**Background**

Camera crews who travel by car and on foot need a folding frame for a six-rotor camera drone of the 800 mm class. It is sold as a kit. The buyer adds motors, propellers, speed controllers, flight controller, camera and batteries.

**Goals**

- Motor circle of 800 mm, with at least 15 mm between the tips of 15-inch propellers.
- Carry a 2 kg camera and gimbal below, 40 N of batteries and electronics on the hub, and 1 kg of motors and propellers.
- Bear full thrust of twice the take-off weight, a level landing at three times that weight, and a gentle set-down nose or tail first.
- Fold by hand, without tools or loose parts, to at most 950 mm long, 480 mm wide and 560 mm high.
- When locked, let a motor move no more than 1 mm, and survive a 50 N sideways knock at a motor.
- Leave 280 mm free under the belly, and stand on a 20 degree slope.
- Carry a GPS receiver up to 40 mm across at least 90 mm above the hub, a compass or aerial of 0.1 kg near it, and a flight controller 45 mm square and 30 mm high.
- Frame mass up to 1.6 kg.

**Constraints**

- Motors bolt on with M3 screws on circles of 19 to 30 mm.
- Two 22.2 V packs plug in with XT90 connectors, and six speed controllers with XT30. Each controller draws 9 A in hover and 25 A at full thrust; other equipment draws 3 A. The buyer must not need to solder to the frame.
- Use is outdoors, with constant rotor vibration.
- Volume is 300 frames a year. The maker is a small sheet-and-bar workshop. It has no dies or moulds and cannot cut carbon or glass fibre sheet.

The designer's answer:

## What the frame has to carry

I allow 1.3 kg for the frame. Take-off weight is then (1.3 + 2 + 1) × 9.81 + 40 = 82 N. Twice that over six rotors is 28 N each, rounded up. A level landing at three times the weight is 250 N. A nose-first or tail-first set-down puts 41 N on the end of each skid.

With motors on an 800 mm circle, neighbours stand 400 mm apart. Propellers of 381 mm leave 19 mm between tips.

## Which way the arms go

| Choice | Taken | Rejected, and why |
|---|---|---|
| Folding direction | Four arms swing 60° level, beside two fixed arms | Folding down: 335 mm from pivot to motor plus 30.5 mm of mount hangs 366 mm from an axis 374.5 mm up, in the camera's space |
| Lock | Screw used as a pin through the hub plate | Friction: a knock needs 453 N at the lock; an M3 screw turned by hand to 0.3 N m gives about 500 N of clamping, so about 100 N of grip |
| Arm tube, 20 × 17 × 270 mm | Carbon, 36 g | Aluminium of the same size, 64 g: 160 g more over six arms |
| Legs | Two fixed T legs | Folding legs: a narrower bundle, but two more joints in the landing path |
| Mast | Clamped on the rear fixed arm | Rooted in the hub: takes the flight controller's place |

The fixed arms lie parallel to the skids and set the length, 861 mm. The pivots sit 65 mm from the centre. A folded motor then lies exactly 65 mm from the fixed one, so mount heads 51 mm wide clear the next mount by about 10 mm. At 50 mm they would collide.

## Holding an arm that must also turn

Each arm root sits in two slit ring clamps, 29 mm apart, between two hub plates. At full thrust the tube sees 28 N × 306 mm = 8.6 N m at the outer clamp. Its section modulus is 375 mm³, so the stress is 23 MPa. The outer clamp takes 28 × 335 / 29 = 323 N, which is why these thin rings are 7075-T6.

Screws must be tight while the arm turns. They therefore draw flanged stainless bushes onto the clamps, and the plates stay free under the flanges. Shims of 0.2 mm on the fixed arms' clamps give the folding arms their end play. In each hub plate, two bushes of the outer clamp run in an arc slot whose ends are the stops.

Bushes of 3.97 mm run in 4.00 mm reamed holes. Tilting over about 37.5 mm between the plates, they let the motor nod 2 × 0.03 / 37.5 × 335 = 0.5 mm.

## A lock worked with two fingers

The thumb screw sits 37 mm from the pivot, in a plate that travels with the arm. It passes through a 3.03 mm hole in the lower hub plate and enters a tongue above.

- **Knock:** 50 × 335 / 37 = 453 N. It acts 2.05 mm from the thread's mouth on a 2.39 mm core, which gives about 690 MPa. Hardened 42CrMo4 yields at about 950 MPa; an ordinary soft screw would bend.
- **Side play:** 0.03 × 335 / 37 at the lock plus 0.03 × 298 / 37 at the pivot is 0.5 mm at the motor.
- **Release:** 8.5 mm, or 17 turns. The screw would leave its thread after about 13 mm, or 26 turns, and nobody counts turns in the field. So its collar runs in a sleeve on the lock plate, and a set screw across the sleeve catches it at 10 mm, or 20 turns.

## Landing gear and camera bay

A bridge of two upright cheeks, 26 mm apart, hangs under the hub and holds both legs, splayed 16°. In a level landing each leg takes 125 N at 80 mm from its socket: 10 N m, or 27 MPa in a 20 mm tube. The tube stands on a lip in its socket, so the landing doesn't depend on clamp friction.

Skids are 400 mm long and 400 mm apart. With the centre of mass at arm height, the frame tips at atan(200 / 375) = 28°.

On a skid's end, 41 N × 185 mm gives 178 MPa in the 8 mm tube.

## Materials and processes for 300 frames a year

Carbon sheet is ruled out by the workshop. Plates that carry thrust, landing or camera become 7075-T6; lightly loaded ones are phenolic laminate. Tabs and slots locate the sheets of bridge and mast, so no welding or bending is needed.

| Pieces | Material | Process and what it asks |
|---|---|---|
| Hub plates, 1.5 mm | 7075-T6 | Laser-cut; fits milled and reamed; anodised, because clamps slide on them |
| Motor plates 1.5 mm; bridge and foot cheeks, tray 2 mm | 7075-T6 | Laser-cut, anodised |
| Deck, tongues, webs, mast sheets 2 mm; hangers 3 mm | Phenolic laminate | Routed; rounded inside corners |
| Root and leg clamps | 7075-T6 | Milled |
| Tube clamps, lock plates | 6061-T6 | Milled |
| Posts, skid collars | 6061-T6 | Turned |
| Bushes | Stainless 303 | Turned |
| Thumb screws | 42CrMo4 | Turned, hardened, plated |
| Power board | FR4 | Bought cut and etched, heavy copper, as FR4 is glass fibre |
| Arm, leg and skid tubes | Carbon fibre | Bought, roll-wrapped, ground |

Screws, shims, spring washers, brass standoffs, power sockets, the fused lead, straps and foam pads are bought too; the lead, straps and pads aren't in the model yet. The bought screws are all M2.5, set with thread locker against vibration.

## Power and leads

A 54 mm square board inside the hub carries the XT90 and XT30 sockets and a JST XH socket of 3 A for other equipment, all already soldered.

- Hover draws 6 × 9 = 54 A for the motors and 3 A for other equipment. Two XT90 sockets carry 90 A.
- A burst draws 6 × 25 + 3 = 153 A, against 180 A.
- Each XT30 carries 15 A, and 30 A for a burst, against 9 A and 25 A.

The packs' and controllers' plugs enter through the hub's open rim. The 3 A socket opens upward, and the board has no fuse for it. So a ready-made lead with a 5 A fuse comes with the frame; it is plugged in before the upper plate goes on, and leaves through a wire hole. The fuse stops a short circuit, but lets 3 to 5 A overload the socket, which must therefore become a larger one, such as a JST VH. Motor leads run inside the arm tubes. Each folding tube ends 3.5 mm inboard of its pivot, so its leads hardly move when it folds.

The packs lie beside the deck. Two hook-and-loop straps, 16 mm wide, and firm foam pads, 5 mm thick, come in the box. Each strap runs through a slot in the upper hub plate and round its rim. The pads are stuck beside the paths of the folding arms' screws, whose heads stand 2.5 mm high.

## Building and opening it

1. Build the bridge with legs, tray, hangers and feet.
2. Add the lower hub plate with its board and centre post.
3. Set in the arms. Each lock plate goes on with its thumb screw home, as a dowel, and its stop screw set. The ear screws are closed once the lower plate has spaced the clamps.
4. Plug in the fused lead, and fit the upper plate with its deck, then the mast.

To change an arm, its screws, bushes and any lock plate come off above and below, and it slides out between the hub plates with its clamps. The rear arm needs the mast off first. Hex keys of 1.3, 1.5 and 2 mm fit all the bought screws.

## Check against the brief

| Target | Verdict |
|---|---|
| 800 mm circle, 15 mm between tips | Met: 19 mm |
| Folded 950 × 480 × 560 mm | Met: 861 × 426 × 507 mm |
| Folding without tools or loose parts | Met: 17 turns free a lock, and the stop screw catches the thumb screw at 20, before it can come out at 26 |
| Camera, 2 kg | Met: tray sags about 0.3 mm. 20 N × 113 mm / 4 gives 29 MPa between its holes; three times that in a landing, and three times again at a hole's edge, is 261 of 480 MPa |
| 40 N on the hub | To be tested: at about 2 g/cm³ this load fills 2 litres, and under the deck a space 40 mm high and 51 mm between posts would have to be a metre long. Strapped beside the deck, two packs of 190 × 76 × 70 mm make up the 2 litres; they overhang the hub's rim by about 15 mm. The upper plate's bending under them is still to be worked out |
| Full thrust | Missed until the clamps and hub plates are strengthened as below: about 290 MPa estimated in the outer clamp. If the hub plates took the whole moment in bending, their holes would reach 450 of 480 MPa |
| Level landing | To be tested: about 117 MPa estimated in the bridge |
| Set-down on skid ends | To be tested: 178 MPa in the skid |
| Motor play, 1 mm | To be tested: about 0.5 mm sideways, and 0.7 mm up and down (0.5 mm of nodding and 0.2 mm of end play). The reamed holes' H7 tolerance of 0.012 mm can make that 0.95 mm, so the bushes need a close tolerance too |
| 50 N knock | To be tested: 690 of 950 MPa in the lock screw |
| 280 mm under the belly | Met: 322 mm under the tray's screw heads in the camera bay, and 282 mm under the bridge's ends beside the legs. With legs 5 mm shorter these ends would come down to 277 mm |
| 20° slope | To be tested with the buyer's load: about 28° |
| GPS 90 mm above the hub | Met: 111 mm, on a 44 mm pad |
| Compass or aerial | Met for strength: slotted shelf below the GPS, where 1 N × 78 mm gives about 5 of 100 MPa. How it shakes with the rotors is to be tested |
| Flight controller | Met: 51 mm between screw heads, 37 mm of height |
| 1.6 kg | To be weighed: 1.3 kg allowed, about 1.4 kg estimated from the pieces |
| Connectors and motor patterns | Motor patterns met: 3.2 mm slots take M3 screws on circles of 19 to 30 mm. No soldering, met: the 3 A socket for other equipment is soldered in like the rest, as bare holes would leave that work to the buyer. A battery plug passes the ear of an open arm's clamp by only about 2 mm; the board's heating is to be tested. Currents aren't met until its copper is sized for 153 A and the 3 A socket replaced |
| Outdoor use with vibration | To be tested: thread locker on the bought screws, a spring washer under each thumb screw. Against rain, the board must be lacquered, the bare clamps and skid collars anodised where carbon would corrode them, and the blackened screws given a rustproof coating |

Two points remain open, and one danger that must go:

- A hard landing on the skids' ends, 125 N each, would bring the skid to about 540 MPa. I don't count on it surviving. The brief asks only for a gentle set-down there; whether the buyer wants thicker skids is to be asked.
- The feet reach 2 mm below the skids, so the frame rocks about 0.6° on a hard floor. Skid end caps 12 mm across must be added to stop this.
- The ear screws stop at 0.3 N m. That alone brings the notch in the outer clamp near yield by estimate, and thrust comes on top: a cracked clamp could drop an arm in flight. These clamps and the hub plates must be made stronger, with sizes worked out for both loads and vibration; this adds mass, and thicker plates bend the lock screws harder.

The model that follows doesn't have these stronger parts yet. I can't release it until they are made and tested.

design.py (build123d, millimetres) builds the pieces and their assembly, and ends with product, the parts list, where each made piece names the folder of its shop programs. Its other words: bodies: what moves as one, the first standing still; joins: how the copies of a body hold; joints: a tree, each at 0 in the pose drawn; stops: copies that meet at the end of a range; order: each copy with the way it comes from, and how far; show: about six seconds of the product at work; carries: the load of its use; yearly: how many are made in a year; spec: the ratings, loads, sizes and flows of such a product; tools: tool points with their payload. Part 1 of 2:

FILE: design.py
"""Folding hexacopter airframe, 800 mm class: two fixed and four folding arms, a bridge with two T legs, a deck and a GPS mast."""
from itertools import cycle
from math import asin, atan2, ceil, cos, degrees, hypot, radians, sin, tan

from build123d import *


# Sheets, screws and tabs
HUB_T = MOUNT_T = 1.5
PLATE_T, HANGER_T = 2, 3
THREAD, PITCH, CORE, CLEAR = 2.5, 0.45, 2.05, 2.7  # M2.5: major diameter, pitch, tap drill, clearance hole
TAP_DEPTH, DRILL_DEPTH = 6.5, 8.5  # blind threads
DRILL_POINT = 118
LEAD_IN = 0.3
CORNER = 1.5  # least inside radius of a window
TAB, TAB_PLAY, TAB_RELIEF = 8, 0.2, 1.3  # the play outlasts the sheet's tolerance of 0.1

# Carbon tubes
TUBE_D, SKID_D = 20, 8
TUBE_WALL = 1.5  # bears the narrow clamps without a plug
ARM_L, SKID_L = 270, 400

# Split tube clamps of the motor mounts, legs and mast
SPAN = 26  # between the two plates that a clamp or post holds
CLAMP_L, CLAMP_T, CLAMP_SCREW = 32, 6, 13
CLAMP_GAP = 0.5  # closing gap
RACK_HOLE, RACK_HOLE_AT = 1.5, 6
SOCKET_D, SOCKET_DEPTH, SOCKET_LIP = 25, 12, 1.5  # a leg's clamp runs on between the cheeks as a socket, with a lip for the tube to stand on
POST_D = 5

# Root clamps between the hub plates
ROOT_H, ROOT_T, RING_D, ROOT_FILLET = 36, 5, 25, 2.5
STEM_W, GUIDE_Y = 6, 8.4
EAR_REACH, EAR_TOP, EAR_BOTTOM, EAR_SCREW = 18, 3.5, 4.5, 15
TONGUE_SEAT = 13.5  # below the arm's axis; the tongue's screw ends 0.5 short of the tube
SHIM_T, SHIM_D, SHIM_BORE = 0.2, 6, 3  # DIN 988; gives the folding arms their end play

# Hub
HUB_Z = 355  # underside of the lower plate
ARM_Z = HUB_Z + HUB_T + ROOT_H / 2
HUB_GAP = ROOT_H + SHIM_T
UPPER_Z = HUB_Z + HUB_T + HUB_GAP
HUB_FLAT, HUB_TIP, HUB_CORNER = 101.5, 108, 8
ARM_PITCH = FOLD = 60
PIVOT_R = 65
PIVOT_X, PIVOT_Y = PIVOT_R * cos(radians(ARM_PITCH)), PIVOT_R * sin(radians(ARM_PITCH))
GUIDE_X, LOCK_X = 29, 37  # from the pivot, along the arm
ARM_START = PIVOT_R - 3.5
ARM_WINDOW = [(57.5, 12.5), (102, 12.5), (78, 54)]
ARM_SLOT_X, ARM_SLOT_L, ARM_SLOT_W = 81, 20.5, 7.5
SIDE_WINDOW = [(-11.5, 79), (0, 59), (11.5, 79)]
UPPER_SLANT = [(4, 56), (14, 56), (25, 79), (15, 79)]
LOWER_SLANT = [(7, 62), (17, 62), (25, 79), (15, 79)]  # ends short of the bridge's screws
RIM_WINDOW = [(27.5, 85), (37, 90.5), (27.5, 96)]
WINDOW_CORNER = 2.5
STRAP_Y, STRAP_L, STRAP_W = 39, 20, 3.5
WIRE_HOLE_R, WIRE_HOLE_D = 19.5, 15
SPARE_HOLES = [(31.5, 0), (50, 30), (0, 96)]
FIXED_ARM_SCREWS = [(PIVOT_R, 0), (PIVOT_R + GUIDE_X, GUIDE_Y)]

# Pivot and guide bushes
BUSH_HOLE, BUSH_PLAY, BUSH_BORE = 4, 0.03, 2.6  # reamed H7; the motor nods by 0.5 on this play
FLANGE_D, FLANGE_T = 6, 1
FLANGE_PLAY = 0.3  # outlasts a thick sheet and the closing of the clamp's slit
BUSH_L = HUB_T + FLANGE_PLAY
PIVOT_BUSH_L = BUSH_L + HANGER_T + TAB_PLAY  # passes two sheets, with play for each
ARC_SLOT = 4.1  # milled close, so that the outer clamp's bushes share the thrust's moment with the pivot's
HANGER_HOLE = 4.2  # only the hub plates' reamed holes locate a pivot

# Lock
LOCK_THREAD, LOCK_PITCH = 3, 0.5  # M3
LOCK_HOLE = 3.03  # reamed in one set-up with the pivot; locked, the motor has 0.5 of side play
LOCK_CORNER, LOCK_T, LOCK_BOSS_D, LOCK_BOSS_H = 3.5, 2, 12, 2
LOCK_Z = HUB_Z - FLANGE_PLAY - FLANGE_T  # upper face of the lock plate
LOCK_FREE, LOCK_STOP = 8.5, 10  # travel until the tip is clear of the plate, and until the stop screw catches the collar; the thread would end at 13
TONGUE_BACK, TONGUE_HEAD_W, TONGUE_PLAY = 4, 15, 0.1
TONGUE_HOLE = 3.5  # takes the float of tongue and lock plate on their screws
WASHER_D, WASHER_BORE, WASHER_T, WASHER_SPLIT = 6.2, 3.1, 0.8, 0.3  # DIN 127 B, pressed flat from its free height of 1.6
THUMB_L, THUMB_RELIEF_D, THUMB_RELIEF_L = 14, 2.3, 1.2
COLLAR_D, COLLAR_H, NECK_D, NECK_H = 6.5, 1.3, 3, 14
KNOB_D, KNOB_H, DOME_H = 10, 3.5, 1.3
KNURL_COUNT, KNURL_DEPTH = 30, 0.2
SLEEVE_BORE, SLEEVE_L = 7, 15.5  # the collar runs in it
STOP_AT, STOP_Z = 3, WASHER_T + COLLAR_H + LOCK_STOP + THREAD / 2  # the stop screw crosses the sleeve beside the neck; from the thumb screw's axis and the washer's seat

# Motor mount; x is measured from the motor's axis
MOTOR_R = 400
MOUNT_TAIL, MOUNT_BACK, MOUNT_NECK, MOUNT_HEAD, MOUNT_WAIST = -110, -103, 33, 51, -55
MOUNT_BLEND, MOUNT_CORNER, NOSE_D = 200, 4, 7
MOUNT_CLAMPS = (-97, -77)
MOUNT_POSTS = [(-29, 17.5), (-29, -17.5), (27, 0)]
SHAFT_HOLE, MOTOR_SLOT, MOTOR_BOLTS = 12, 3.2, (19, 30)  # M3 motor patterns of 19, 25 and 30 mm
VENT_X, VENT_PITCH, VENT_L, VENT_W = -69, 11, 15, 4
MOUNT_SLOTS = [(-104, 12, 3), (MOUNT_CLAMPS[0], 17, 3), (-87, 14, 8)]
LEAD_WINDOW = [(-35, -6.5), (-22, 0), (-35, 6.5)]

# Legs; s runs up the leg from the skid's axis
SPLAY, SKID_Y = 16, 200
FOOT_S, HIP_S = 23, 295
LEG_START = FOOT_S + CLAMP_T / 2 - SOCKET_DEPTH
LEG_L = HIP_S - FOOT_S - CLAMP_T + 2 * SOCKET_DEPTH  # from lip to lip
CHEEK_W = 33
FOOT_TOP, FOOT_KNEE, FOOT_SOLE_W = 27, 20, 23
SKID_HOLE = 8.2
SKID_COLLAR_D, SKID_COLLAR_L = 12, 6
SKID_Z = FOOT_SOLE = SKID_COLLAR_D / 2  # the cheeks close under the skid, level with its collars; standing on them, the frame rocks 0.6 degrees onto the skids' ends

# Bridge; heights are measured from the underside of the hub
HANGER_L, HANGER_W, HANGER_CORNER = 76, 20, 5
BRIDGE_TOP = -HANGER_T
BRIDGE_BOTTOM = BRIDGE_TOP - SPAN
BRIDGE_SHOULDER, BRIDGE_HIP, BRIDGE_END, BRIDGE_ARCH = 103, -25.5, -73, 10
BRIDGE_HOLES = [(7.5, -14, 11), (22.5, -15, 9), (36.5, -16, 6), (50, -18, 3.5)]
BRIDGE_NOTCH_PITCH, BRIDGE_NOTCH_D = 19, 9
BRIDGE_POST = (95, -17)
HIP_SLOT_PITCH, HIP_SLOT_L, HIP_SLOT_W = 11.5, 15, 3
TRAY_POST_X = 10
BRIDGE_WEB_AT, BRIDGE_WEB_SLOPE, BRIDGE_WEB_L, BRIDGE_WEB_SLOTS, BRIDGE_WEB_PITCH = (91, -21), -26, 56, 6, 9
WEB_TAB_X, WEB_SLOT_L, WEB_SLOT_W = 20, 18, 3
TRAY_L, TRAY_W, TRAY_CORNER = 134, 40, 2
TRAY_EAR_Y, TRAY_EAR_W, TRAY_EAR_REACH, TRAY_EAR_HOLE_X, TRAY_EAR_HOLE = 40, 11, 28, 24, 2
GIMBAL_HOLES = [(8, 0), (0, 8), (15, 0), (0, 15), (6.7, 6.7), (14, 19)]

# Deck
DECK_H, DECK_W, DECK_CORNER, DECK_POST_AT = 40, 76, 9, 28
DECK_HOLE, DECK_PORT_AT, DECK_PORT_D, DECK_SCREW_AT = 22, 18, 8, 22

# Mast; heights are measured from the arm's axis
MAST_X, MAST_HEEL, MAST_BOTTOM = -120, 22, -17
MAST_BACK_CENTRE, MAST_BACK_R = (6, -4), 133
MAST_FRONT_X, MAST_FRONT_R = -18, 82
MAST_TOP = MAST_BACK_CENTRE[1] + MAST_BACK_R
MAST_CHIN = MAST_TOP - SPAN
MAST_TOE = UPPER_Z + HUB_T - ARM_Z  # the cheek stands on the upper plate here
MAST_TIP, MAST_TIP_HOLLOW = 13, 3
MAST_POST, PAD_POST_Y = (-105, 49), 9
MAST_WEB_AT, MAST_WEB_SLOPE, MAST_WEB_L, MAST_WEB_SLOTS, MAST_WEB_PITCH = (-81, 81), 45, 64, 9, 6.5
PAD_D = 44
SHELF = [(-10, 17.5), (10, 17.5), (24, 28), (78, 28)]
SHELF_NOSE, SHELF_CORNER = 18, 5
SHELF_SLOT_X, SHELF_SLOT_PITCH, SHELF_SLOT_L = 48, 14, 28

# Power distribution board
BOARD_SCREW_AT = 22.5
BOARD_W, BOARD_CORNER, BOARD_T, STANDOFF_H, STANDOFF_AF = 54, 4, 1.6, 10, 5
BOARD_POST_HOLE = 7
# Keyed sockets at the board's rim as (x, y, the way they face); each stands twice, half a turn apart
PACK_FACING = 85  # aims the battery plug's way between the ears of the folding arms' inner clamps
PACK_SOCKETS = [(-6.7, 15, PACK_FACING)]
ESC_SOCKETS = [(20.5, -7.25, 0), (20.5, 7.25, 0), (12, 20, PACK_FACING)]
AUX_SOCKET = (14, 0, 0)  # JST XH, upright under a wire hole
# Contacts as (pitch, tail, its hole), housings as (width, height, back, mouth from the tails, length that mates)
XT90_CONTACTS, XT90_HOUSING = (10.9, 3.6, 3.8), (20.8, 10.6, 4.5, 24.6, 11)  # AMASS XT90PW-M: 45 A, 90 A for a burst
XT30_CONTACTS, XT30_HOUSING = (5, 1.7, 1.9), (10.2, 5.2, 4, 14, 6)  # AMASS XT30PW-F: 15 A, 30 A for a burst
XH_CONTACTS, XH_HOUSING = (2.5, 0.64, 1), (7.4, 5.75, 7)  # JST B2B-XH-A: 3 A; its housing as (width, depth, height)
SOCKET_WALL, SOCKET_TAIL = 0.8, 1.5
PACK_VOLTS, MOTOR_AMPS, AUX_AMPS = 22.2, 25, 3  # six cells; one motor at full thrust (9 A in hover); the auxiliary socket, fused in its lead

# Heads of the M2.5 screws; all are set with medium-strength thread locker
# Tightening torque: 0.45 N m for button heads and pivot screws, 0.3 N m for ear screws; more sets the thin clamps and bushes
BUTTON_D, BUTTON_H, BUTTON_RIM, BUTTON_FLAT, BUTTON_KEY = 4.7, 1.4, 0.2, 2, 1.5  # ISO 7380
CAP_D, CAP_H, CAP_KEY = 4.5, 2.5, 2  # ISO 4762
GRUB_L, GRUB_KEY = 2, 1.3  # ISO 4026

UP = (Align.CENTER, Align.CENTER, Align.MIN)
DOWN = (Align.CENTER, Align.CENTER, Align.MAX)


def quartered(*points):
    """The points with their mirror images in both axes."""
    return sorted({(i * x + 0.0, j * y + 0.0) for x, y in points for i in (1, -1) for j in (1, -1)})


def opposite(sockets):
    """The sockets, and the same half a turn on."""
    return [(k * x, k * y, facing + turn) for k, turn in ((1, 0), (-1, 180)) for x, y, facing in sockets]


def polar(r, angle):
    return r * cos(radians(angle)), r * sin(radians(angle))


def on_leg(across, s):
    """A point beside the leg's axis, as (outward, up) from the skid's axis."""
    a = radians(SPLAY)
    return across * cos(a) - s * sin(a), across * sin(a) + s * cos(a)


def on_hip(across, s):
    """The same point in the bridge cheek."""
    y, z = on_leg(across, s)
    return SKID_Y + y, SKID_Z + z - HUB_Z


def hip_edge(across, z):
    """Where a line beside the leg's axis reaches the height z of the bridge cheek."""
    return SKID_Y + across / cos(radians(SPLAY)) - (HUB_Z + z - SKID_Z) * tan(radians(SPLAY)), z


def near(shapes, *points):
    """The vertices that lie nearest to the points."""
    return [shapes.sort_by_distance((*p, 0))[0] for p in points]


def rounded(points, radius):
    """A polygon with round corners, its face looking up."""
    turning = sum(a[0] * b[1] - b[0] * a[1] for a, b in zip(points, [*points[1:], points[0]]))
    with BuildSketch() as shape:
        Polygon(*(points if turning > 0 else points[::-1]), align=None)
        fillet(shape.vertices(), radius)
    return shape.sketch


def tab_slot():
    """A slot along x whose round ends locate a tab's corners."""
    with BuildSketch() as slot:
        SlotCenterToCenter(TAB - 3 * TAB_PLAY, PLATE_T + TAB_PLAY)
    return slot.sketch


def blind_thread():
    """The room of a blind M2.5 hole, from z = 0 down."""
    point = CORE / 2 / tan(radians(DRILL_POINT / 2))
    with BuildPart() as hole:
        with BuildSketch(Plane.XZ) as section:
            Polygon((0, 0), (0, -DRILL_DEPTH - point), (CORE / 2, -DRILL_DEPTH), (CORE / 2, -TAP_DEPTH), (THREAD / 2, -TAP_DEPTH), (THREAD / 2, 0), align=None)
        revolve(section.sketch, Axis.Z)
    return hole.part


# Hub

def hub_pattern(slant):
    """What both hub plates have: outline, windows, arc slots, pivot, lock and clamp holes."""
    guide_r = hypot(GUIDE_X, GUIDE_Y)
    guide_angle = degrees(atan2(GUIDE_Y, GUIDE_X) - (ARC_SLOT - BUSH_HOLE) / 2 / guide_r)
    with BuildSketch() as quarter:
        for window, radius in ((ARM_WINDOW, WINDOW_CORNER), (RIM_WINDOW, WINDOW_CORNER), (slant, CORNER)):
            add(rounded(window, radius))
        with BuildLine(mode=Mode.PRIVATE):
            track = CenterArc((PIVOT_X, PIVOT_Y), guide_r, -guide_angle, FOLD + 2 * guide_angle)
        SlotArc(track, ARC_SLOT)
        with Locations((PIVOT_X, PIVOT_Y)):
            Circle(BUSH_HOLE / 2)
            with Locations(polar(LOCK_X, 0), polar(LOCK_X, FOLD)):
                Circle(LOCK_HOLE / 2)
        mirror(about=Plane.YZ)
        add(rounded(SIDE_WINDOW, WINDOW_CORNER))
        with Locations((0, STRAP_Y)):
            SlotOverall(STRAP_L, STRAP_W)
    with BuildSketch() as plate:
        RegularPolygon(HUB_FLAT, 6, major_radius=False)
        RegularPolygon(HUB_TIP, 6, major_radius=False, rotation=ARM_PITCH / 2, mode=Mode.INTERSECT)
        fillet(plate.vertices(), HUB_CORNER)
        for turn in (0, 180):
            add(quarter.sketch, rotation=turn, mode=Mode.SUBTRACT)
        with Locations(*quartered((ARM_SLOT_X, 0))):
            RectangleRounded(ARM_SLOT_L, ARM_SLOT_W, CORNER, mode=Mode.SUBTRACT)
        with PolarLocations(WIRE_HOLE_R, 4):
            Circle(WIRE_HOLE_D / 2, mode=Mode.SUBTRACT)
        with Locations(*quartered((0, 0), *FIXED_ARM_SCREWS, (DECK_POST_AT, DECK_POST_AT), *SPARE_HOLES)):
            Circle(CLEAR / 2, mode=Mode.SUBTRACT)
    return plate.sketch


def rims(face, *diameters):
    """The edges of the face's holes of these diameters."""
    return face.edges().filter_by(GeomType.CIRCLE).filter_by(lambda e: e.is_closed and round(2 * e.radius, 2) in diameters)


def make_lower_hub_plate():
    with BuildPart() as plate:
        extrude(hub_pattern(LOWER_SLANT), HUB_T)
        with Locations(*quartered((BOARD_SCREW_AT, BOARD_SCREW_AT), (TRAY_POST_X, PIVOT_Y))):
            Hole(CLEAR / 2)
        chamfer(rims(plate.faces().sort_by(Axis.Z)[0], BUSH_HOLE, LOCK_HOLE), LEAD_IN / 2)
    return plate.part


def make_upper_hub_plate():
    with BuildPart() as plate:
        extrude(hub_pattern(UPPER_SLANT), HUB_T)
        chamfer(rims(plate.faces().sort_by(Axis.Z)[-1], BUSH_HOLE), LEAD_IN / 2)
    return plate.part


def make_power_board():
    with BuildPart() as board:
        with BuildSketch():
            RectangleRounded(BOARD_W, BOARD_W, BOARD_CORNER)
            with Locations(*quartered((BOARD_SCREW_AT, BOARD_SCREW_AT))):
                Circle(CLEAR / 2, mode=Mode.SUBTRACT)
            Circle(BOARD_POST_HOLE / 2, mode=Mode.SUBTRACT)
            for sockets, (pitch, _, hole) in ((opposite(PACK_SOCKETS), XT90_CONTACTS), (opposite(ESC_SOCKETS), XT30_CONTACTS), ([AUX_SOCKET], XH_CONTACTS)):
                with Locations(*[Location((x, y), facing) for x, y, facing in sockets]), GridLocations(0, pitch, 1, 2):
                    Circle(hole / 2, mode=Mode.SUBTRACT)
        extrude(amount=BOARD_T)
    return board.part


def make_deck():
    with BuildPart() as deck:
        with BuildSketch():
            RectangleRounded(DECK_W, DECK_W, DECK_CORNER)
            Circle(DECK_HOLE / 2, mode=Mode.SUBTRACT)
            with Locations(*quartered((DECK_PORT_AT, DECK_PORT_AT))):
                Circle(DECK_PORT_D / 2, mode=Mode.SUBTRACT)
            with Locations(*quartered((DECK_POST_AT, DECK_POST_AT), (DECK_SCREW_AT, 0), (0, DECK_SCREW_AT))):
                Circle(CLEAR / 2, mode=Mode.SUBTRACT)
        extrude(amount=PLATE_T)
    return deck.part


# Clamps: the tube runs along z

def inner_clamp_profile():
    """A ring with an ear toward +x, and one stem up and one down."""
    with BuildSketch() as profile:
        Circle(RING_D / 2)
        Rectangle(STEM_W, ROOT_H)
        with Locations((0, -EAR_BOTTOM)):
            Rectangle(EAR_REACH, EAR_TOP + EAR_BOTTOM, align=(Align.MIN, Align.MIN))
        fillet(near(profile.vertices(), *quartered((STEM_W / 2, RING_D / 2)), (RING_D / 2, -EAR_BOTTOM)), ROOT_FILLET)
        fillet(near(profile.vertices(), (RING_D / 2, EAR_TOP)), TAB_RELIEF)
    return profile.sketch


def outer_clamp_profile():
    """The same ring and ear, with two legs up and two down."""
    inside, outside = GUIDE_Y - STEM_W / 2, GUIDE_Y + STEM_W / 2
    with BuildSketch() as profile:
        Circle(RING_D / 2)
        with Locations((outside, 0)):
            Rectangle(RING_D, RING_D, align=(Align.MIN, Align.CENTER), mode=Mode.SUBTRACT)
        with GridLocations(2 * GUIDE_Y, 0, 2, 1):
            Rectangle(STEM_W, ROOT_H)
        with Locations((0, -EAR_BOTTOM)):
            Rectangle(EAR_REACH, EAR_TOP + EAR_BOTTOM, align=(Align.MIN, Align.MIN))
        Rectangle(2 * GUIDE_Y, TONGUE_SEAT, align=(Align.CENTER, Align.MAX))  # seat of the lock tongue
        fillet(near(profile.vertices(), (outside, -EAR_BOTTOM), (-outside, STEM_W), (-outside, -STEM_W)), ROOT_FILLET)
        fillet(near(profile.vertices(), (outside, EAR_TOP), (inside, RING_D / 2), (-inside, RING_D / 2)), TAB_RELIEF)
        with Locations((0, -TONGUE_SEAT)), GridLocations(2 * (inside - TAB_RELIEF), 0, 2, 1):
            Circle(TAB_RELIEF, mode=Mode.SUBTRACT)
    return profile.sketch


def slit_ring(profile):
    """The profile with the tube's bore, the slit, and the holes of the ear's screw."""
    with BuildPart() as ring:
        extrude(profile, ROOT_T / 2, both=True)
        Hole(TUBE_D / 2)
        chamfer(ring.edges().filter_by(GeomType.CIRCLE).filter_by(lambda e: abs(e.radius - TUBE_D / 2) < 1e-4), LEAD_IN)
        Box(EAR_REACH, CLAMP_GAP, ROOT_T, align=(Align.MIN, Align.CENTER, Align.CENTER), mode=Mode.SUBTRACT)
        with Locations(Location((EAR_SCREW, 0, 0), (-90, 0, 0))):
            Cylinder(CLEAR / 2, EAR_TOP, align=UP, mode=Mode.SUBTRACT)
            Cylinder(THREAD / 2, EAR_BOTTOM, align=DOWN, mode=Mode.SUBTRACT)
    return ring.part


def make_inner_root_clamp():
    with BuildPart() as clamp:
        add(slit_ring(inner_clamp_profile()))
        Cylinder(THREAD / 2, ROOT_H, rotation=(90, 0, 0), mode=Mode.SUBTRACT)  # pivot threads
    return clamp.part


def make_outer_root_clamp():
    with BuildPart() as clamp:
        add(slit_ring(outer_clamp_profile()))
        with Locations(*[Location((x, y, 0), (-90 if y > 0 else 90, 0, 0)) for x, y in quartered((GUIDE_Y, ROOT_H / 2))]):
            add(blind_thread(), mode=Mode.SUBTRACT)
        Cylinder(THREAD / 2, TONGUE_SEAT, rotation=(90, 0, 0), align=UP, mode=Mode.SUBTRACT)  # the tongue's screw
    return clamp.part


def tube_clamp_profile(bore=TUBE_D):
    with BuildSketch() as profile:
        with Locations((0, CLAMP_GAP / 2)):
            Rectangle(CLAMP_L, (SPAN - CLAMP_GAP) / 2, align=(Align.CENTER, Align.MIN))
        Circle(bore / 2, mode=Mode.SUBTRACT)
    return profile.sketch


def clamp_half(body):
    """A long screw through its clearance hole draws on the other half's thread; a short one holds its own plate."""
    with BuildPart() as half:
        add(body)
        for x, d in ((-CLAMP_SCREW, CLEAR), (CLAMP_SCREW, THREAD)):
            with Locations((x, 0, 0)):
                Cylinder(d / 2, SPAN, rotation=(90, 0, 0), mode=Mode.SUBTRACT)
        with Locations((-CLAMP_SCREW, RACK_HOLE_AT, 0)):
            Cylinder(RACK_HOLE / 2, CLAMP_L / 2 - CLAMP_SCREW, rotation=(0, -90, 0), align=UP, mode=Mode.SUBTRACT)
    return half.part


def make_tube_clamp():
    with BuildPart() as half:
        extrude(tube_clamp_profile(), CLAMP_T / 2, both=True)
        chamfer(half.edges().filter_by(GeomType.CIRCLE), LEAD_IN)
    return clamp_half(half.part)


def make_leg_clamp():
    """One half, for hip and foot. The tube comes from +z and stands on the lip."""
    bore = TUBE_D - 2 * TUBE_WALL
    with BuildPart() as half:
        extrude(tube_clamp_profile(bore), CLAMP_T / 2, both=True)
        with BuildSketch(Plane.XY.offset(CLAMP_T / 2)):
            add(tube_clamp_profile(bore))
            Circle(SOCKET_D / 2, mode=Mode.INTERSECT)
        extrude(amount=-SOCKET_DEPTH - SOCKET_LIP)
        with Locations((0, 0, CLAMP_T / 2)):
            Cylinder(TUBE_D / 2, SOCKET_DEPTH, align=DOWN, mode=Mode.SUBTRACT)
        chamfer(half.edges().filter_by(GeomType.CIRCLE).group_by(Axis.Z)[-1], LEAD_IN)
    return clamp_half(half.part)


def post(length):
    with BuildPart() as rod:
        Cylinder(POST_D / 2, length, align=UP)
        chamfer(rod.edges().filter_by(GeomType.CIRCLE), LEAD_IN)
        with Locations(Pos(0, 0, length), Rot(180, 0, 0)):
            add(blind_thread(), mode=Mode.SUBTRACT)
    return rod.part


def make_post():
    return post(SPAN)


def make_centre_post():
    return post(HUB_GAP)


def make_deck_post():
    return post(DECK_H)


# Folding joint and lock

def bush(length):
    """The screw draws its end tight onto the clamp, so that the plate stays free under the flange."""
    with BuildPart() as sleeve:
        Cylinder((BUSH_HOLE - BUSH_PLAY) / 2, length, align=DOWN)
        chamfer(sleeve.edges().sort_by(Axis.Z)[0], LEAD_IN / 2)
        Cylinder(FLANGE_D / 2, FLANGE_T, align=UP)
        Hole(BUSH_BORE / 2)
    return sleeve.part


def make_guide_bush():
    return bush(BUSH_L)


def make_pivot_bush():
    return bush(PIVOT_BUSH_L)


def lock_plate_profile():
    with BuildSketch() as profile:
        Polygon((0, -GUIDE_Y), (LOCK_X - GUIDE_X, 0), (0, GUIDE_Y), align=None)
        offset(amount=LOCK_CORNER)
    return profile.sketch


def make_lock_plate():
    """z = 0 is the face toward the hub; the boss points to +z and ends in the sleeve for the thumb screw's collar."""
    with BuildPart() as plate:
        extrude(lock_plate_profile(), LOCK_T)
        with Locations((LOCK_X - GUIDE_X, 0)):
            Cylinder(LOCK_BOSS_D / 2, LOCK_T + LOCK_BOSS_H + SLEEVE_L, align=UP)
            Hole(LOCK_THREAD / 2)
            with Locations((0, 0, LOCK_T + LOCK_BOSS_H)):
                Cylinder(SLEEVE_BORE / 2, SLEEVE_L, align=UP, mode=Mode.SUBTRACT)
                with Locations((STOP_AT, 0, STOP_Z)):
                    Cylinder(THREAD / 2, LOCK_BOSS_D, rotation=(90, 0, 0), mode=Mode.SUBTRACT)
        with Locations(*quartered((0, GUIDE_Y))):
            Hole(CLEAR / 2)
    return plate.part


def make_lock_tongue():
    """The second layer that the thumb screw enters. Its shank is keyed between the outer clamp's legs."""
    shank, reach = GUIDE_Y - STEM_W / 2 - TONGUE_PLAY / 2, LOCK_X - GUIDE_X
    neck, head = ROOT_T / 2 + CORNER, TONGUE_HEAD_W / 2
    half = [(-TONGUE_BACK, shank), (neck, shank), (reach - 1, head), (reach + 4.5, head / 2)]
    with BuildPart() as tongue:
        with BuildSketch():
            add(rounded([*half, *[(x, -y) for x, y in half[::-1]]], CORNER))
            Circle(CLEAR / 2, mode=Mode.SUBTRACT)
            with Locations((reach, 0)):
                Circle(TONGUE_HOLE / 2, mode=Mode.SUBTRACT)
        extrude(amount=PLATE_T)
    return tongue.part


def make_thumb_screw():
    """z = 0 is the collar's seat; the thread points to -z."""
    r, root = LOCK_THREAD / 2, THUMB_RELIEF_D / 2
    knob = COLLAR_H + NECK_H
    with BuildPart() as screw:
        with BuildSketch(Plane.XZ):
            with BuildLine():
                Polyline((0, knob + KNOB_H + DOME_H), (0, -THUMB_L), (root, -THUMB_L), (r, r - root - THUMB_L), (r, -THUMB_RELIEF_L), (root, -THUMB_RELIEF_L), (root, 0),
                         (COLLAR_D / 2, 0), (COLLAR_D / 2, COLLAR_H), (NECK_D / 2, COLLAR_H), (NECK_D / 2, knob), (KNOB_D / 2, knob), (KNOB_D / 2, knob + KNOB_H))
                TangentArc((0, knob + KNOB_H + DOME_H), (KNOB_D / 2, knob + KNOB_H), tangent=(1, 0))
            make_face()
        revolve(axis=Axis.Z)
        with Locations((0, 0, knob)), PolarLocations(KNOB_D / 2, KNURL_COUNT):
            Box(KNURL_DEPTH * 2 ** 0.5, KNURL_DEPTH * 2 ** 0.5, KNOB_H + DOME_H, rotation=(0, 0, 45), align=UP, mode=Mode.SUBTRACT)
    return screw.part


# Motor mount

def motor_plate(vents):
    r, neck = MOUNT_HEAD / 2, MOUNT_NECK / 2
    flare = asin(r / hypot(MOUNT_WAIST, neck)) - atan2(neck, -MOUNT_WAIST)
    half = [(MOUNT_BACK, -neck), (MOUNT_WAIST, -neck), (-r * sin(flare), -r * cos(flare))]
    nose = MOUNT_POSTS[-1]
    with BuildSketch() as plate:
        with BuildLine():
            right, left = Polyline(*half), Polyline(*[(x, -y) for x, y in half])
            ThreePointArc(right @ 1, (r, 0), left @ 1)
            ThreePointArc(left @ 0, (MOUNT_TAIL, 0), right @ 0)
        make_face()
        with Locations(nose):
            Circle(NOSE_D / 2)
        fillet(near(plate.vertices(), (r, NOSE_D / 2), (r, -NOSE_D / 2), (MOUNT_BACK, neck), (MOUNT_BACK, -neck)), MOUNT_CORNER)
        fillet(near(plate.vertices(), (MOUNT_WAIST, neck), (MOUNT_WAIST, -neck)), MOUNT_BLEND)
        Circle(SHAFT_HOLE / 2, mode=Mode.SUBTRACT)
        with PolarLocations(sum(MOTOR_BOLTS) / 4, 4, start_angle=45):
            SlotCenterToCenter((MOTOR_BOLTS[1] - MOTOR_BOLTS[0]) / 2, MOTOR_SLOT, mode=Mode.SUBTRACT)
        for x, length, width in [*MOUNT_SLOTS, *[(VENT_X + k * VENT_PITCH, VENT_L, VENT_W) for k in range(vents)]]:
            with Locations((x, 0)):
                SlotOverall(length, width, rotation=90, mode=Mode.SUBTRACT)
        with Locations(*MOUNT_POSTS, *[(x, side * CLAMP_SCREW) for x in MOUNT_CLAMPS for side in (1, -1)]):
            Circle(CLEAR / 2, mode=Mode.SUBTRACT)
    return plate.sketch


def make_upper_motor_plate():
    with BuildPart() as plate:
        with BuildSketch():
            add(motor_plate(3))
            add(rounded(LEAD_WINDOW, CORNER), mode=Mode.SUBTRACT)
        extrude(amount=MOUNT_T, dir=(0, 0, 1))
    return plate.part


def make_lower_motor_plate():
    with BuildPart() as plate:
        extrude(motor_plate(4), MOUNT_T, dir=(0, 0, 1))
    return plate.part


# Bridge and legs

def make_bridge_cheek():
    """x runs across the frame, y up from the underside of the hub."""
    arch = hip_edge(-CHEEK_W / 2, BRIDGE_BOTTOM)
    corners = [hip_edge(-CHEEK_W / 2, BRIDGE_END), hip_edge(CHEEK_W / 2, BRIDGE_END), hip_edge(CHEEK_W / 2, BRIDGE_HIP), (BRIDGE_SHOULDER, BRIDGE_TOP)]
    with BuildPart() as cheek:
        with BuildSketch() as side:
            Polygon((0, BRIDGE_BOTTOM), arch, *corners, (0, BRIDGE_TOP), align=None)
            fillet(near(side.vertices(), arch), BRIDGE_ARCH)
            fillet(near(side.vertices(), *corners), WINDOW_CORNER)
            for z, height, end in ((BRIDGE_TOP, HANGER_T - TAB_PLAY, Align.MIN), (BRIDGE_BOTTOM, PLATE_T, Align.MAX)):
                with Locations((PIVOT_Y, z)):
                    Rectangle(TAB, height, align=(Align.CENTER, end))
                    with GridLocations(TAB + 2 * TAB_RELIEF, 0, 2, 1):
                        Circle(TAB_RELIEF, mode=Mode.SUBTRACT)
            for y, z, d in BRIDGE_HOLES:
                with Locations((y, z)):
                    Circle(d / 2, mode=Mode.SUBTRACT)
            with Locations(*[on_hip(0, HIP_S + k * HIP_SLOT_PITCH) for k in range(3)]):
                SlotOverall(HIP_SLOT_L, HIP_SLOT_W, rotation=SPLAY, mode=Mode.SUBTRACT)
            with Locations(Location(BRIDGE_WEB_AT, BRIDGE_WEB_SLOPE)), GridLocations(2 * WEB_TAB_X, 0, 2, 1):
                add(tab_slot(), mode=Mode.SUBTRACT)
            with Locations(BRIDGE_POST, on_hip(CLAMP_SCREW, HIP_S), on_hip(-CLAMP_SCREW, HIP_S)):
                Circle(CLEAR / 2, mode=Mode.SUBTRACT)
            mirror(about=Plane.YZ)
            with Locations((0, BRIDGE_BOTTOM)), GridLocations(BRIDGE_NOTCH_PITCH, 0, 3, 1):
                Circle(BRIDGE_NOTCH_D / 2, mode=Mode.SUBTRACT)
        extrude(amount=PLATE_T, dir=(0, 0, 1))
    return cheek.part


def web(length, slots, pitch):
    """A slotted strip that is tabbed into two cheeks."""
    with BuildPart() as strip:
        with BuildSketch():
            Rectangle(length, SPAN - TAB_PLAY)
            with GridLocations(2 * WEB_TAB_X, 0, 2, 1):
                Rectangle(TAB, SPAN + 2 * PLATE_T)
                with GridLocations(TAB + 2 * TAB_RELIEF, SPAN - TAB_PLAY, 2, 2):
                    Circle(TAB_RELIEF, mode=Mode.SUBTRACT)
            with GridLocations(pitch, 0, slots, 1):
                SlotOverall(WEB_SLOT_L, WEB_SLOT_W, rotation=90, mode=Mode.SUBTRACT)
        extrude(amount=PLATE_T)
    return strip.part


def make_bridge_web():
    return web(BRIDGE_WEB_L, BRIDGE_WEB_SLOTS, BRIDGE_WEB_PITCH)


def make_hanger():
    with BuildPart() as hanger:
        with BuildSketch():
            RectangleRounded(HANGER_L, HANGER_W, HANGER_CORNER)
            with Locations(*quartered((PIVOT_X, 0))):
                Circle(HANGER_HOLE / 2, mode=Mode.SUBTRACT)
            with Locations(*quartered((TRAY_POST_X, 0))):
                Circle(CLEAR / 2, mode=Mode.SUBTRACT)
            with Locations(*quartered(((SPAN + PLATE_T) / 2, 0))):
                add(tab_slot(), rotation=90, mode=Mode.SUBTRACT)
        extrude(amount=HANGER_T)
    return hanger.part


def make_tray():
    with BuildPart() as tray:
        with BuildSketch() as outline:
            Rectangle(TRAY_W, TRAY_L)
            with Locations(*quartered((0, TRAY_EAR_Y))):
                Rectangle(2 * TRAY_EAR_REACH, TRAY_EAR_W)
            fillet([v for v in outline.vertices() if abs(v.X) < TRAY_EAR_REACH - 1], TRAY_CORNER)
            fillet([v for v in outline.vertices() if abs(v.X) > TRAY_EAR_REACH - 1], 2 * TRAY_CORNER)
            with Locations(*quartered((TRAY_POST_X, PIVOT_Y), *GIMBAL_HOLES)):
                Circle(CLEAR / 2, mode=Mode.SUBTRACT)
            with Locations(*quartered((TRAY_EAR_HOLE_X, TRAY_EAR_Y))):
                Circle(TRAY_EAR_HOLE / 2, mode=Mode.SUBTRACT)
            with Locations(*quartered(((SPAN + PLATE_T) / 2, PIVOT_Y))):
                add(tab_slot(), rotation=90, mode=Mode.SUBTRACT)
        extrude(amount=PLATE_T)
    return tray.part


def make_foot_cheek():
    """x points outward and y up from the skid's axis."""
    middle = FOOT_SOLE * tan(radians(SPLAY))
    edge = [on_leg(side * CHEEK_W / 2, s) for side, s in ((1, FOOT_KNEE), (1, FOOT_TOP), (-1, FOOT_TOP), (-1, FOOT_KNEE))]
    with BuildPart() as cheek:
        with BuildSketch():
            add(rounded([(middle - FOOT_SOLE_W / 2, -FOOT_SOLE), (middle + FOOT_SOLE_W / 2, -FOOT_SOLE), *edge], CORNER))
            Circle(SKID_HOLE / 2, mode=Mode.SUBTRACT)
            with Locations(on_leg(CLAMP_SCREW, FOOT_S), on_leg(-CLAMP_SCREW, FOOT_S)):
                Circle(CLEAR / 2, mode=Mode.SUBTRACT)
        extrude(amount=PLATE_T)
    return cheek.part


def make_skid_collar():
    """Round, with the set screw flush, so that the skid may lie any way up. The screw comes from +y and is only nipped up, to 0.06 N m."""
    with BuildPart() as collar:
        Cylinder(SKID_COLLAR_D / 2, SKID_COLLAR_L)
        Hole(SKID_HOLE / 2)
        chamfer(collar.edges().filter_by(GeomType.CIRCLE), LEAD_IN)
        Cylinder(THREAD / 2, SKID_COLLAR_D, rotation=(-90, 0, 0), align=UP, mode=Mode.SUBTRACT)
    return collar.part


# Mast

def make_mast_cheek():
    """x runs forward from the hub's centre, y up from the arm's axis."""
    back_x, back_z = MAST_BACK_CENTRE
    heel, spine = (MAST_X - MAST_HEEL / 2, MAST_BOTTOM), (back_x - MAST_BACK_R * cos(radians(10)), back_z + MAST_BACK_R * sin(radians(10)))
    instep = MAST_X + MAST_HEEL / 2
    front_z = MAST_CHIN - MAST_FRONT_R
    with BuildPart() as cheek:
        with BuildSketch() as side:
            with BuildLine():
                Polyline(spine, heel, (instep, MAST_BOTTOM), (instep, MAST_TOE), (MAST_FRONT_X - MAST_FRONT_R, MAST_TOE), (MAST_FRONT_X - MAST_FRONT_R, front_z))
                CenterArc((MAST_FRONT_X, front_z), MAST_FRONT_R, 180, -90)
                Line((MAST_FRONT_X, MAST_CHIN), (MAST_TIP, MAST_CHIN))
                ThreePointArc((MAST_TIP, MAST_CHIN), (MAST_TIP - MAST_TIP_HOLLOW, MAST_CHIN + SPAN / 2), (MAST_TIP, MAST_TOP))
                Polyline((MAST_TIP, MAST_TOP), (-MAST_TIP, MAST_TOP), (back_x - MAST_BACK_R * sin(radians(10)), back_z + MAST_BACK_R * cos(radians(10))))
                CenterArc(MAST_BACK_CENTRE, MAST_BACK_R, 100, 70)
            make_face()
            fillet(near(side.vertices(), heel, (instep, MAST_BOTTOM)), CORNER)
            with Locations((instep + TAB_RELIEF * cos(radians(45)), MAST_TOE - TAB_RELIEF * sin(radians(45)))):
                Circle(CORNER, mode=Mode.SUBTRACT)  # clears the upper plate's edge
            for z, end in ((MAST_TOP, Align.MIN), (MAST_CHIN, Align.MAX)):
                with Locations((0, z)):
                    Rectangle(TAB, PLATE_T, align=(Align.CENTER, end))
                    with GridLocations(TAB + 2 * TAB_RELIEF, 0, 2, 1):
                        Circle(TAB_RELIEF, mode=Mode.SUBTRACT)
            with Locations(Location(MAST_WEB_AT, MAST_WEB_SLOPE)), GridLocations(2 * WEB_TAB_X, 0, 2, 1):
                add(tab_slot(), mode=Mode.SUBTRACT)
            with Locations(MAST_POST, (MAST_X, CLAMP_SCREW), (MAST_X, -CLAMP_SCREW)):
                Circle(CLEAR / 2, mode=Mode.SUBTRACT)
        extrude(amount=PLATE_T, dir=(0, 0, 1))
    return cheek.part


def make_mast_web():
    return web(MAST_WEB_L, MAST_WEB_SLOTS, MAST_WEB_PITCH)


def mast_head_holes():
    with BuildSketch() as holes:
        with Locations(*quartered((0, PAD_POST_Y))):
            Circle(CLEAR / 2)
        with Locations(*quartered((0, (SPAN + PLATE_T) / 2))):
            add(tab_slot())
    return holes.sketch


def make_gps_pad():
    with BuildPart() as pad:
        with BuildSketch():
            Circle(PAD_D / 2)
            add(mast_head_holes(), mode=Mode.SUBTRACT)
        extrude(amount=PLATE_T)
    return pad.part


def make_mast_shelf():
    points = [*[(x, -y) for x, y in SHELF], *SHELF[::-1]]
    with BuildPart() as shelf:
        with BuildSketch() as outline:
            Polygon(*points, align=None)
            fillet(near(outline.vertices(), *points[3:5]), SHELF_NOSE)
            fillet(near(outline.vertices(), *points[:3], *points[5:]), SHELF_CORNER)
            add(mast_head_holes(), mode=Mode.SUBTRACT)
            with Locations((SHELF_SLOT_X, 0)), GridLocations(0, SHELF_SLOT_PITCH, 1, 3):
                SlotOverall(SHELF_SLOT_L, WEB_SLOT_W, mode=Mode.SUBTRACT)
        extrude(amount=PLATE_T)
    return shelf.part


# Bought pieces

def make_tube(diameter, length):
    with BuildPart() as tube:
        Cylinder(diameter / 2, length, align=UP)
        Hole(diameter / 2 - TUBE_WALL)
    return tube.part


def hex_socket(key, top, depth):
    with BuildPart() as socket:
        with BuildSketch(Plane.XY.offset(top)):
            RegularPolygon(key / 2, 6, major_radius=False)
        extrude(amount=-depth)
    return socket.part


def shank(length):
    with BuildPart() as thread:
        Cylinder(THREAD / 2, length, align=DOWN)
        chamfer(thread.edges().sort_by(Axis.Z)[0], LEAD_IN)
    return thread.part


def make_button_screw(length):
    with BuildPart() as screw:
        with BuildSketch(Plane.XZ):
            with BuildLine():
                Polyline((BUTTON_FLAT / 2, BUTTON_H), (0, BUTTON_H), (0, 0), (BUTTON_D / 2, 0), (BUTTON_D / 2, BUTTON_RIM))
                RadiusArc((BUTTON_FLAT / 2, BUTTON_H), (BUTTON_D / 2, BUTTON_RIM), BUTTON_D / 2)
            make_face()
        revolve(axis=Axis.Z)
        add(shank(length))
        add(hex_socket(BUTTON_KEY, BUTTON_H, 0.6 * BUTTON_H), mode=Mode.SUBTRACT)
    return screw.part


def make_cap_screw(length):
    with BuildPart() as screw:
        Cylinder(CAP_D / 2, CAP_H, align=UP)
        chamfer(screw.edges().sort_by(Axis.Z)[-1], CAP_H / 10)
        add(shank(length))
        add(hex_socket(CAP_KEY, CAP_H, 0.55 * CAP_H), mode=Mode.SUBTRACT)
    return screw.part


def make_set_screw(length):
    with BuildPart() as screw:
        add(shank(length))
        add(hex_socket(GRUB_KEY, 0, 0.4 * GRUB_L), mode=Mode.SUBTRACT)
    return screw.part


def make_shim():
    with BuildPart() as shim:
        Cylinder(SHIM_D / 2, SHIM_T, align=UP)
        Hole(SHIM_BORE / 2)
    return shim.part


def make_spring_washer():
    with BuildPart() as washer:
        Cylinder(WASHER_D / 2, WASHER_T, align=UP)
        Hole(WASHER_BORE / 2)
        with Locations(Location((WASHER_D / 2, 0, WASHER_T / 2), (30, 0, 0))):
            Box(WASHER_D / 1.5, WASHER_SPLIT, 4 * WASHER_T, mode=Mode.SUBTRACT)
    return washer.part


def make_standoff():
    with BuildPart() as standoff:
        with BuildSketch():
            RegularPolygon(STANDOFF_AF / 2, 6, major_radius=False, rotation=30)
            Circle(THREAD / 2, mode=Mode.SUBTRACT)
        extrude(amount=STANDOFF_H)
    return standoff.part


def keyed_section(width, height, inset):
    """A socket seen from its mouth; two cut corners let the plug in one way only."""
    with BuildSketch() as section:
        with Locations((0, height / 2)):
            Rectangle(width - 2 * inset, height - 2 * inset)
        chamfer(section.vertices().group_by(Axis.X)[-1], height / 4)
    return section.sketch


def make_socket(contacts, housing, pins):
    """It lies on z = 0 and faces +x, with its tails at x = 0. pins: a shroud round two pins; else a nose with two bores."""
    (pitch, tail, _), (width, height, back, mouth, mating) = contacts, housing
    with BuildPart() as socket:
        with BuildSketch(Plane.YZ.offset(back)):
            add(keyed_section(width, height, 0))
        extrude(amount=mouth - back - (0 if pins else mating))
        with BuildSketch(Plane.YZ.offset(mouth)):
            add(keyed_section(width, height, SOCKET_WALL))
        extrude(amount=-mating, mode=Mode.SUBTRACT if pins else Mode.ADD)
        with BuildSketch(Plane.YZ.offset(mouth - mating)), Locations((0, height / 2)), GridLocations(pitch, 0, 2, 1):
            Circle(height / 5)
        extrude(amount=mating, mode=Mode.ADD if pins else Mode.SUBTRACT)
        with Locations((0, 0, height / 2)), GridLocations(0, pitch, 1, 2):
            Cylinder(tail / 2, height / 2 + BOARD_T + SOCKET_TAIL, align=DOWN)
            with Locations((-tail, 0, 0)):
                Box(back + tail, tail + SOCKET_WALL, tail, align=(Align.MIN, Align.CENTER, Align.CENTER))
    return socket.part


def make_auxiliary_socket():
    """It stands on z = 0 and opens upward, with its two pins in a row along y."""
    (pitch, tail, _), (width, depth, height) = XH_CONTACTS, XH_HOUSING
    with BuildPart() as socket:
        Box(depth, width, height, align=UP)
        with Locations((0, 0, 2 * SOCKET_WALL)):
            Box(depth - 2 * SOCKET_WALL, width - 2 * SOCKET_WALL, height, align=UP, mode=Mode.SUBTRACT)
        with Locations((0, 0, height - SOCKET_WALL)), GridLocations(0, pitch, 1, 2):
            Box(tail, tail, height - SOCKET_WALL + BOARD_T + SOCKET_TAIL, align=DOWN)
    return socket.part


# Where each copy stands, in the order in which the frame is built

places, joins, bodies, joints, stops = {}, [], {"frame": []}, [], []
HEADING = Rot(0, 0, -90)  # the frame is laid out with its front arm along +x, and stands with it toward -y
FLIP = Rot(180, 0, 0)
ACROSS_X, ACROSS_Y = Plane.YZ.location, Plane.XZ.location
ABOVE, BELOW = (0, 0, 1), (0, 0, -1)
SCREW_LENGTHS = {"Tongue screw": 5, "Plate screw": 6, "Guide screw": 8, "Ear screw": 8, "Long plate screw": 10, "Pivot screw": 12, "Clamp screw": 20, "Set screw": GRUB_L, "Stop screw": 8}


def way(place, direction=ABOVE):
    """A direction of that place, as seen from outside it."""
    return [round(v, 6) for v in (place * Pos(direction)).position - place.position]


def put(name, spots, coming_from, travel):
    """Stands copies of a piece at the spots, and gives the step that brings them there."""
    known = places.setdefault(name, [])
    known += [HEADING * spot for spot in spots]
    return {"put": [f"{name}-{k + 1}" for k in range(len(known) - len(spots), len(known))], "from": way(HEADING, coming_from), "travel": travel}


def drive(name, spots):
    """Screws that go in along their common axis."""
    return put(name, spots, way(spots[0]), SCREW_LENGTHS[name] + 5)


def clamp_screws(halves, plate=PLATE_T):
    """The long and the short screw of each clamp half, through its plate."""
    at = lambda x: [half * Location((x, SPAN / 2 + plate, 0), (-90, 0, 0)) for half in halves]
    return [drive("Plate screw", at(CLAMP_SCREW)), drive("Clamp screw", at(-CLAMP_SCREW))]


def grips(tubes, *steps):
    """Joins the clamps of these steps to their tubes."""
    joins.extend([copy, tube, "clamp"] for step in steps for copy, tube in zip(step["put"], cycle(tubes)))


def copies_in(steps):
    return [copy for step in steps for copy in step["put"]]


def turned(spots):
    return [spot * Rot(0, 0, 180) for spot in spots]


def root_places(arm, ear):
    """The outer and the inner root clamp. arm: x along it from the hub's centre; ear: the side on which the clamps close."""
    return [arm * Pos(PIVOT_R + x, 0, 0) * Rot(0, 0, 90 - 90 * ear) * ACROSS_X for x in (GUIDE_X, 0)]


def arm_steps(arm, roots, folds):
    """A tube with its motor mount; the root clamps are slid on and left loose."""
    mount, inward = arm * Pos(MOTOR_R, 0, 0), way(arm, (-1, 0, 0))
    uppers = [mount * Pos(x, 0, 0) * ACROSS_X for x in MOUNT_CLAMPS]
    posts = [mount * Pos(x, y, 0) for x, y in MOUNT_POSTS]
    steps = [
        put("Lower motor plate", [mount * Pos(0, 0, -SPAN / 2 - MOUNT_T)], ABOVE, 10),
        put("Post", [p * Pos(0, 0, -SPAN / 2) for p in posts], ABOVE, 30),
        drive("Plate screw", [p * FLIP * Pos(0, 0, SPAN / 2 + MOUNT_T) for p in posts]),
        lower := put("Tube clamp", turned(uppers), ABOVE, 30),
        tube := put("Arm tube", [arm * Pos(ARM_START, 0, 0) * ACROSS_X], ABOVE, 30),
        upper := put("Tube clamp", uppers, ABOVE, 30),
        put("Upper motor plate", [mount * Pos(0, 0, SPAN / 2)], ABOVE, 20),
        drive("Plate screw", [p * Pos(0, 0, SPAN / 2 + MOUNT_T) for p in posts]),
        *clamp_screws(uppers, MOUNT_T),
        *clamp_screws(turned(uppers), MOUNT_T),
        outer := put("Outer root clamp", roots[:1], inward, 50),
        inner := put("Inner root clamp", roots[1:], inward, 20)]
    grips(tube["put"], lower, upper, outer, inner)
    if folds:
        tongue = arm * Pos(PIVOT_R + GUIDE_X, 0, -TONGUE_SEAT - PLATE_T)
        steps += [put("Lock tongue", [tongue], BELOW, 15), drive("Tongue screw", [tongue * FLIP])]
    return steps


def ear_screws(roots):
    """Driven once the lower plate has spaced and squared both clamps; a bench fixture meanwhile holds the mount level, on a pin in its shaft hole"""
    return drive("Ear screw", [root * Location((EAR_SCREW, EAR_TOP, 0), (-90, 0, 0)) for root in roots])


def foot_steps(leg, side, tube):
    """A foot with its skid, built aside and slid onto its leg."""
    front, back = way(side, (1, 0, 0)), way(side, (-1, 0, 0))
    skid, half = side * Pos(0, SKID_Y, SKID_Z), leg * Pos(0, 0, FOOT_S) * Rot(0, 0, -90)
    steps = [
        put("Foot cheek", [skid * Pos(-SPAN / 2 - PLATE_T, 0, 0) * ACROSS_X], front, 20),
        put("Leg clamp", turned([half]), front, 30),
        clamp := put("Leg clamp", [half], front, 30),
        put("Foot cheek", [skid * Pos(SPAN / 2, 0, 0) * ACROSS_X], front, 20),
        *clamp_screws([half]),  # the long screws are only started here, and drawn tight once the foot is on its leg
        *clamp_screws(turned([half])),
        put("Skid", [skid * Pos(-SKID_L / 2, 0, 0) * ACROSS_X], front, SKID_L / 2 + 30)]
    for end, outward in ((1, front), (-1, back)):
        collar = skid * Pos(end * (SPAN / 2 + PLATE_T + SKID_COLLAR_L / 2), 0, 0)
        steps += [put("Skid collar", [collar * ACROSS_X], outward, SKID_L / 2), drive("Set screw", [collar * Pos(0, 0, SKID_D / 2 + GRUB_L)])]
    grips([tube], clamp)
    return steps


def bridge_steps():
    """The bridge with its legs, tray and feet."""
    front = (1, 0, 0)
    sides = [Rot(0, 0, turn) for turn in (0, 180)]
    legs = [side * Pos(0, SKID_Y, SKID_Z) * Rot(SPLAY, 0, 0) for side in sides]
    halves = [leg * Pos(0, 0, HIP_S) * Rot(0, 0, turn) * Rot(0, 180, 0) for leg, turn in zip(legs, (-90, 90))]
    cross = [Pos(0, y, HUB_Z + BRIDGE_POST[1]) for y in (BRIDGE_POST[0], -BRIDGE_POST[0])]
    uprights = [Pos(x, y, HUB_Z + BRIDGE_BOTTOM) for x, y in quartered((TRAY_POST_X, PIVOT_Y))]
    web_y, web_z = BRIDGE_WEB_AT
    steps = [
        put("Bridge cheek", [Pos(-SPAN / 2 - PLATE_T, 0, HUB_Z) * ACROSS_X], front, 10),
        put("Post", [p * Pos(-SPAN / 2, 0, 0) * ACROSS_X for p in cross], front, 30),
        drive("Plate screw", [p * Rot(0, -90, 0) * Pos(0, 0, SPAN / 2 + PLATE_T) for p in cross]),
        put("Bridge web", [side * Pos(0, web_y, HUB_Z + web_z) * Rot(BRIDGE_WEB_SLOPE, 0, 90) * Pos(0, 0, -PLATE_T / 2) for side in sides], front, 35),
        put("Leg clamp", turned(halves), front, 30),
        tubes := put("Leg tube", [leg * Pos(0, 0, LEG_START) for leg in legs], front, 35),
        hips := put("Leg clamp", halves, front, 30),
        put("Bridge cheek", [Pos(SPAN / 2, 0, HUB_Z) * ACROSS_X], front, 20),
        drive("Plate screw", [p * Rot(0, 90, 0) * Pos(0, 0, SPAN / 2 + PLATE_T) for p in cross]),
        *clamp_screws(halves),
        *clamp_screws(turned(halves)),
        put("Tray", [Pos(0, 0, HUB_Z + BRIDGE_BOTTOM - PLATE_T)], BELOW, 330),
        put("Post", uprights, ABOVE, 35),
        drive("Plate screw", [p * FLIP * Pos(0, 0, PLATE_T) for p in uprights]),
        put("Hanger", [Pos(0, y, HUB_Z + BRIDGE_TOP) for y in (PIVOT_Y, -PIVOT_Y)], ABOVE, 20)]
    grips(tubes["put"], hips)
    for name, leg, side, tube in zip(("left foot", "right foot"), legs, sides, tubes["put"]):
        steps += [{"group": name, "steps": foot_steps(leg, side, tube)}, {"put": [f"@{name}"], "from": way(HEADING * leg, BELOW), "travel": 50}]
    return steps

def board_steps():
    """The power board with its sockets, which are soldered in on a preheated board before it meets the frame."""
    level = Pos(0, 0, HUB_Z + HUB_T + STANDOFF_H)
    board = put("Power board", [level], ABOVE, 10)
    sockets = [put(name, [level * Pos(x, y, BOARD_T) * Rot(0, 0, facing) for x, y, facing in spots], ABOVE, 10)
               for name, spots in (("Battery socket", opposite(PACK_SOCKETS)), ("Controller socket", opposite(ESC_SOCKETS)), ("Auxiliary socket", [AUX_SOCKET]))]
    joins.extend([copy, *board["put"], "solder"] for copy in copies_in(sockets))
    return [board, *sockets]


def lower_hub_steps():
    """The lower plate with the power board and the centre post."""
    corners = [Pos(x, y, HUB_Z) for x, y in quartered((BOARD_SCREW_AT, BOARD_SCREW_AT))]
    return [
        put("Lower hub plate", [Pos(0, 0, HUB_Z)], ABOVE, 10),
        put("Board standoff", [p * Pos(0, 0, HUB_T) for p in corners], ABOVE, 20),
        put("Centre post", [Pos(0, 0, HUB_Z + HUB_T)], ABOVE, 20),
        drive("Plate screw", [p * FLIP for p in (*corners, Pos(0, 0, HUB_Z))]),
        {"group": "board", "steps": board_steps()},
        {"put": ["@board"], "from": ABOVE, "travel": 40},
        drive("Plate screw", [p * Pos(0, 0, HUB_T + STANDOFF_H + BOARD_T) for p in corners])]


def upper_hub_steps():
    """The upper plate with the deck."""
    corners = [Pos(x, y, UPPER_Z) for x, y in quartered((DECK_POST_AT, DECK_POST_AT))]
    return [
        put("Upper hub plate", [Pos(0, 0, UPPER_Z)], ABOVE, 10),
        put("Deck post", [p * Pos(0, 0, HUB_T) for p in corners], ABOVE, 20),
        drive("Plate screw", [p * FLIP for p in corners]),
        put("Deck", [Pos(0, 0, UPPER_Z + HUB_T + DECK_H)], ABOVE, 20),
        drive("Plate screw", [p * Pos(0, 0, HUB_T + DECK_H + PLATE_T) for p in corners])]


def mast_steps(tube):
    """The mast, clamped on the rear arm and standing on the upper plate."""
    left, right = (0, 1, 0), (0, -1, 0)
    root = Pos(0, 0, ARM_Z)
    half = root * Pos(MAST_X, 0, 0) * ACROSS_X * Rot(0, 0, -90)
    cross = root * Pos(MAST_POST[0], 0, MAST_POST[1])
    posts = [root * Pos(0, y, MAST_CHIN) for y in (PAD_POST_Y, -PAD_POST_Y)]
    steps = [
        first := put("Tube clamp", [half], left, 25),
        second := put("Tube clamp", turned([half]), right, 25),
        put("Mast cheek", [root * Pos(0, SPAN / 2 + PLATE_T, 0) * ACROSS_Y], left, 15),
        put("Post", [cross * Pos(0, SPAN / 2, 0) * ACROSS_Y], right, 30),
        drive("Plate screw", [cross * Rot(-90, 0, 0) * Pos(0, 0, SPAN / 2 + PLATE_T)]),
        put("Mast web", [root * Pos(MAST_WEB_AT[0], 0, MAST_WEB_AT[1]) * Rot(0, -MAST_WEB_SLOPE, 0) * Pos(0, 0, -PLATE_T / 2)], right, 35),
        put("Mast cheek", [root * Pos(0, -SPAN / 2, 0) * ACROSS_Y], right, 15),
        drive("Plate screw", [cross * Rot(90, 0, 0) * Pos(0, 0, SPAN / 2 + PLATE_T)]),
        *clamp_screws([half]),
        *clamp_screws(turned([half])),
        put("Mast shelf", [root * Pos(0, 0, MAST_CHIN - PLATE_T)], BELOW, 10),
        put("Post", posts, ABOVE, 35),
        drive("Plate screw", [p * FLIP * Pos(0, 0, PLATE_T) for p in posts]),
        put("GPS pad", [root * Pos(0, 0, MAST_TOP)], ABOVE, 15),
        drive("Plate screw", [p * Pos(0, 0, SPAN + PLATE_T) for p in posts])]
    grips([tube], first, second)
    return steps


# Name, and the way it folds seen from above: 0 for a fixed arm
ARMS = [("front", 0), ("front left", -1), ("rear left", 1), ("rear", 0), ("rear right", -1), ("front right", 1)]
LOCK_TURNS = 360 * LOCK_FREE / LOCK_PITCH

order = [
    *bridge_steps(),
    {"group": "lower hub", "steps": lower_hub_steps()},
    {"put": ["@lower hub"], "from": ABOVE, "travel": 30},
    drive("Long plate screw", [Pos(x, y, HUB_Z + HUB_T) for x, y in quartered((TRAY_POST_X, PIVOT_Y))])]
closing = [drive("Plate screw", [Pos(0, 0, UPPER_Z + HUB_T)])]
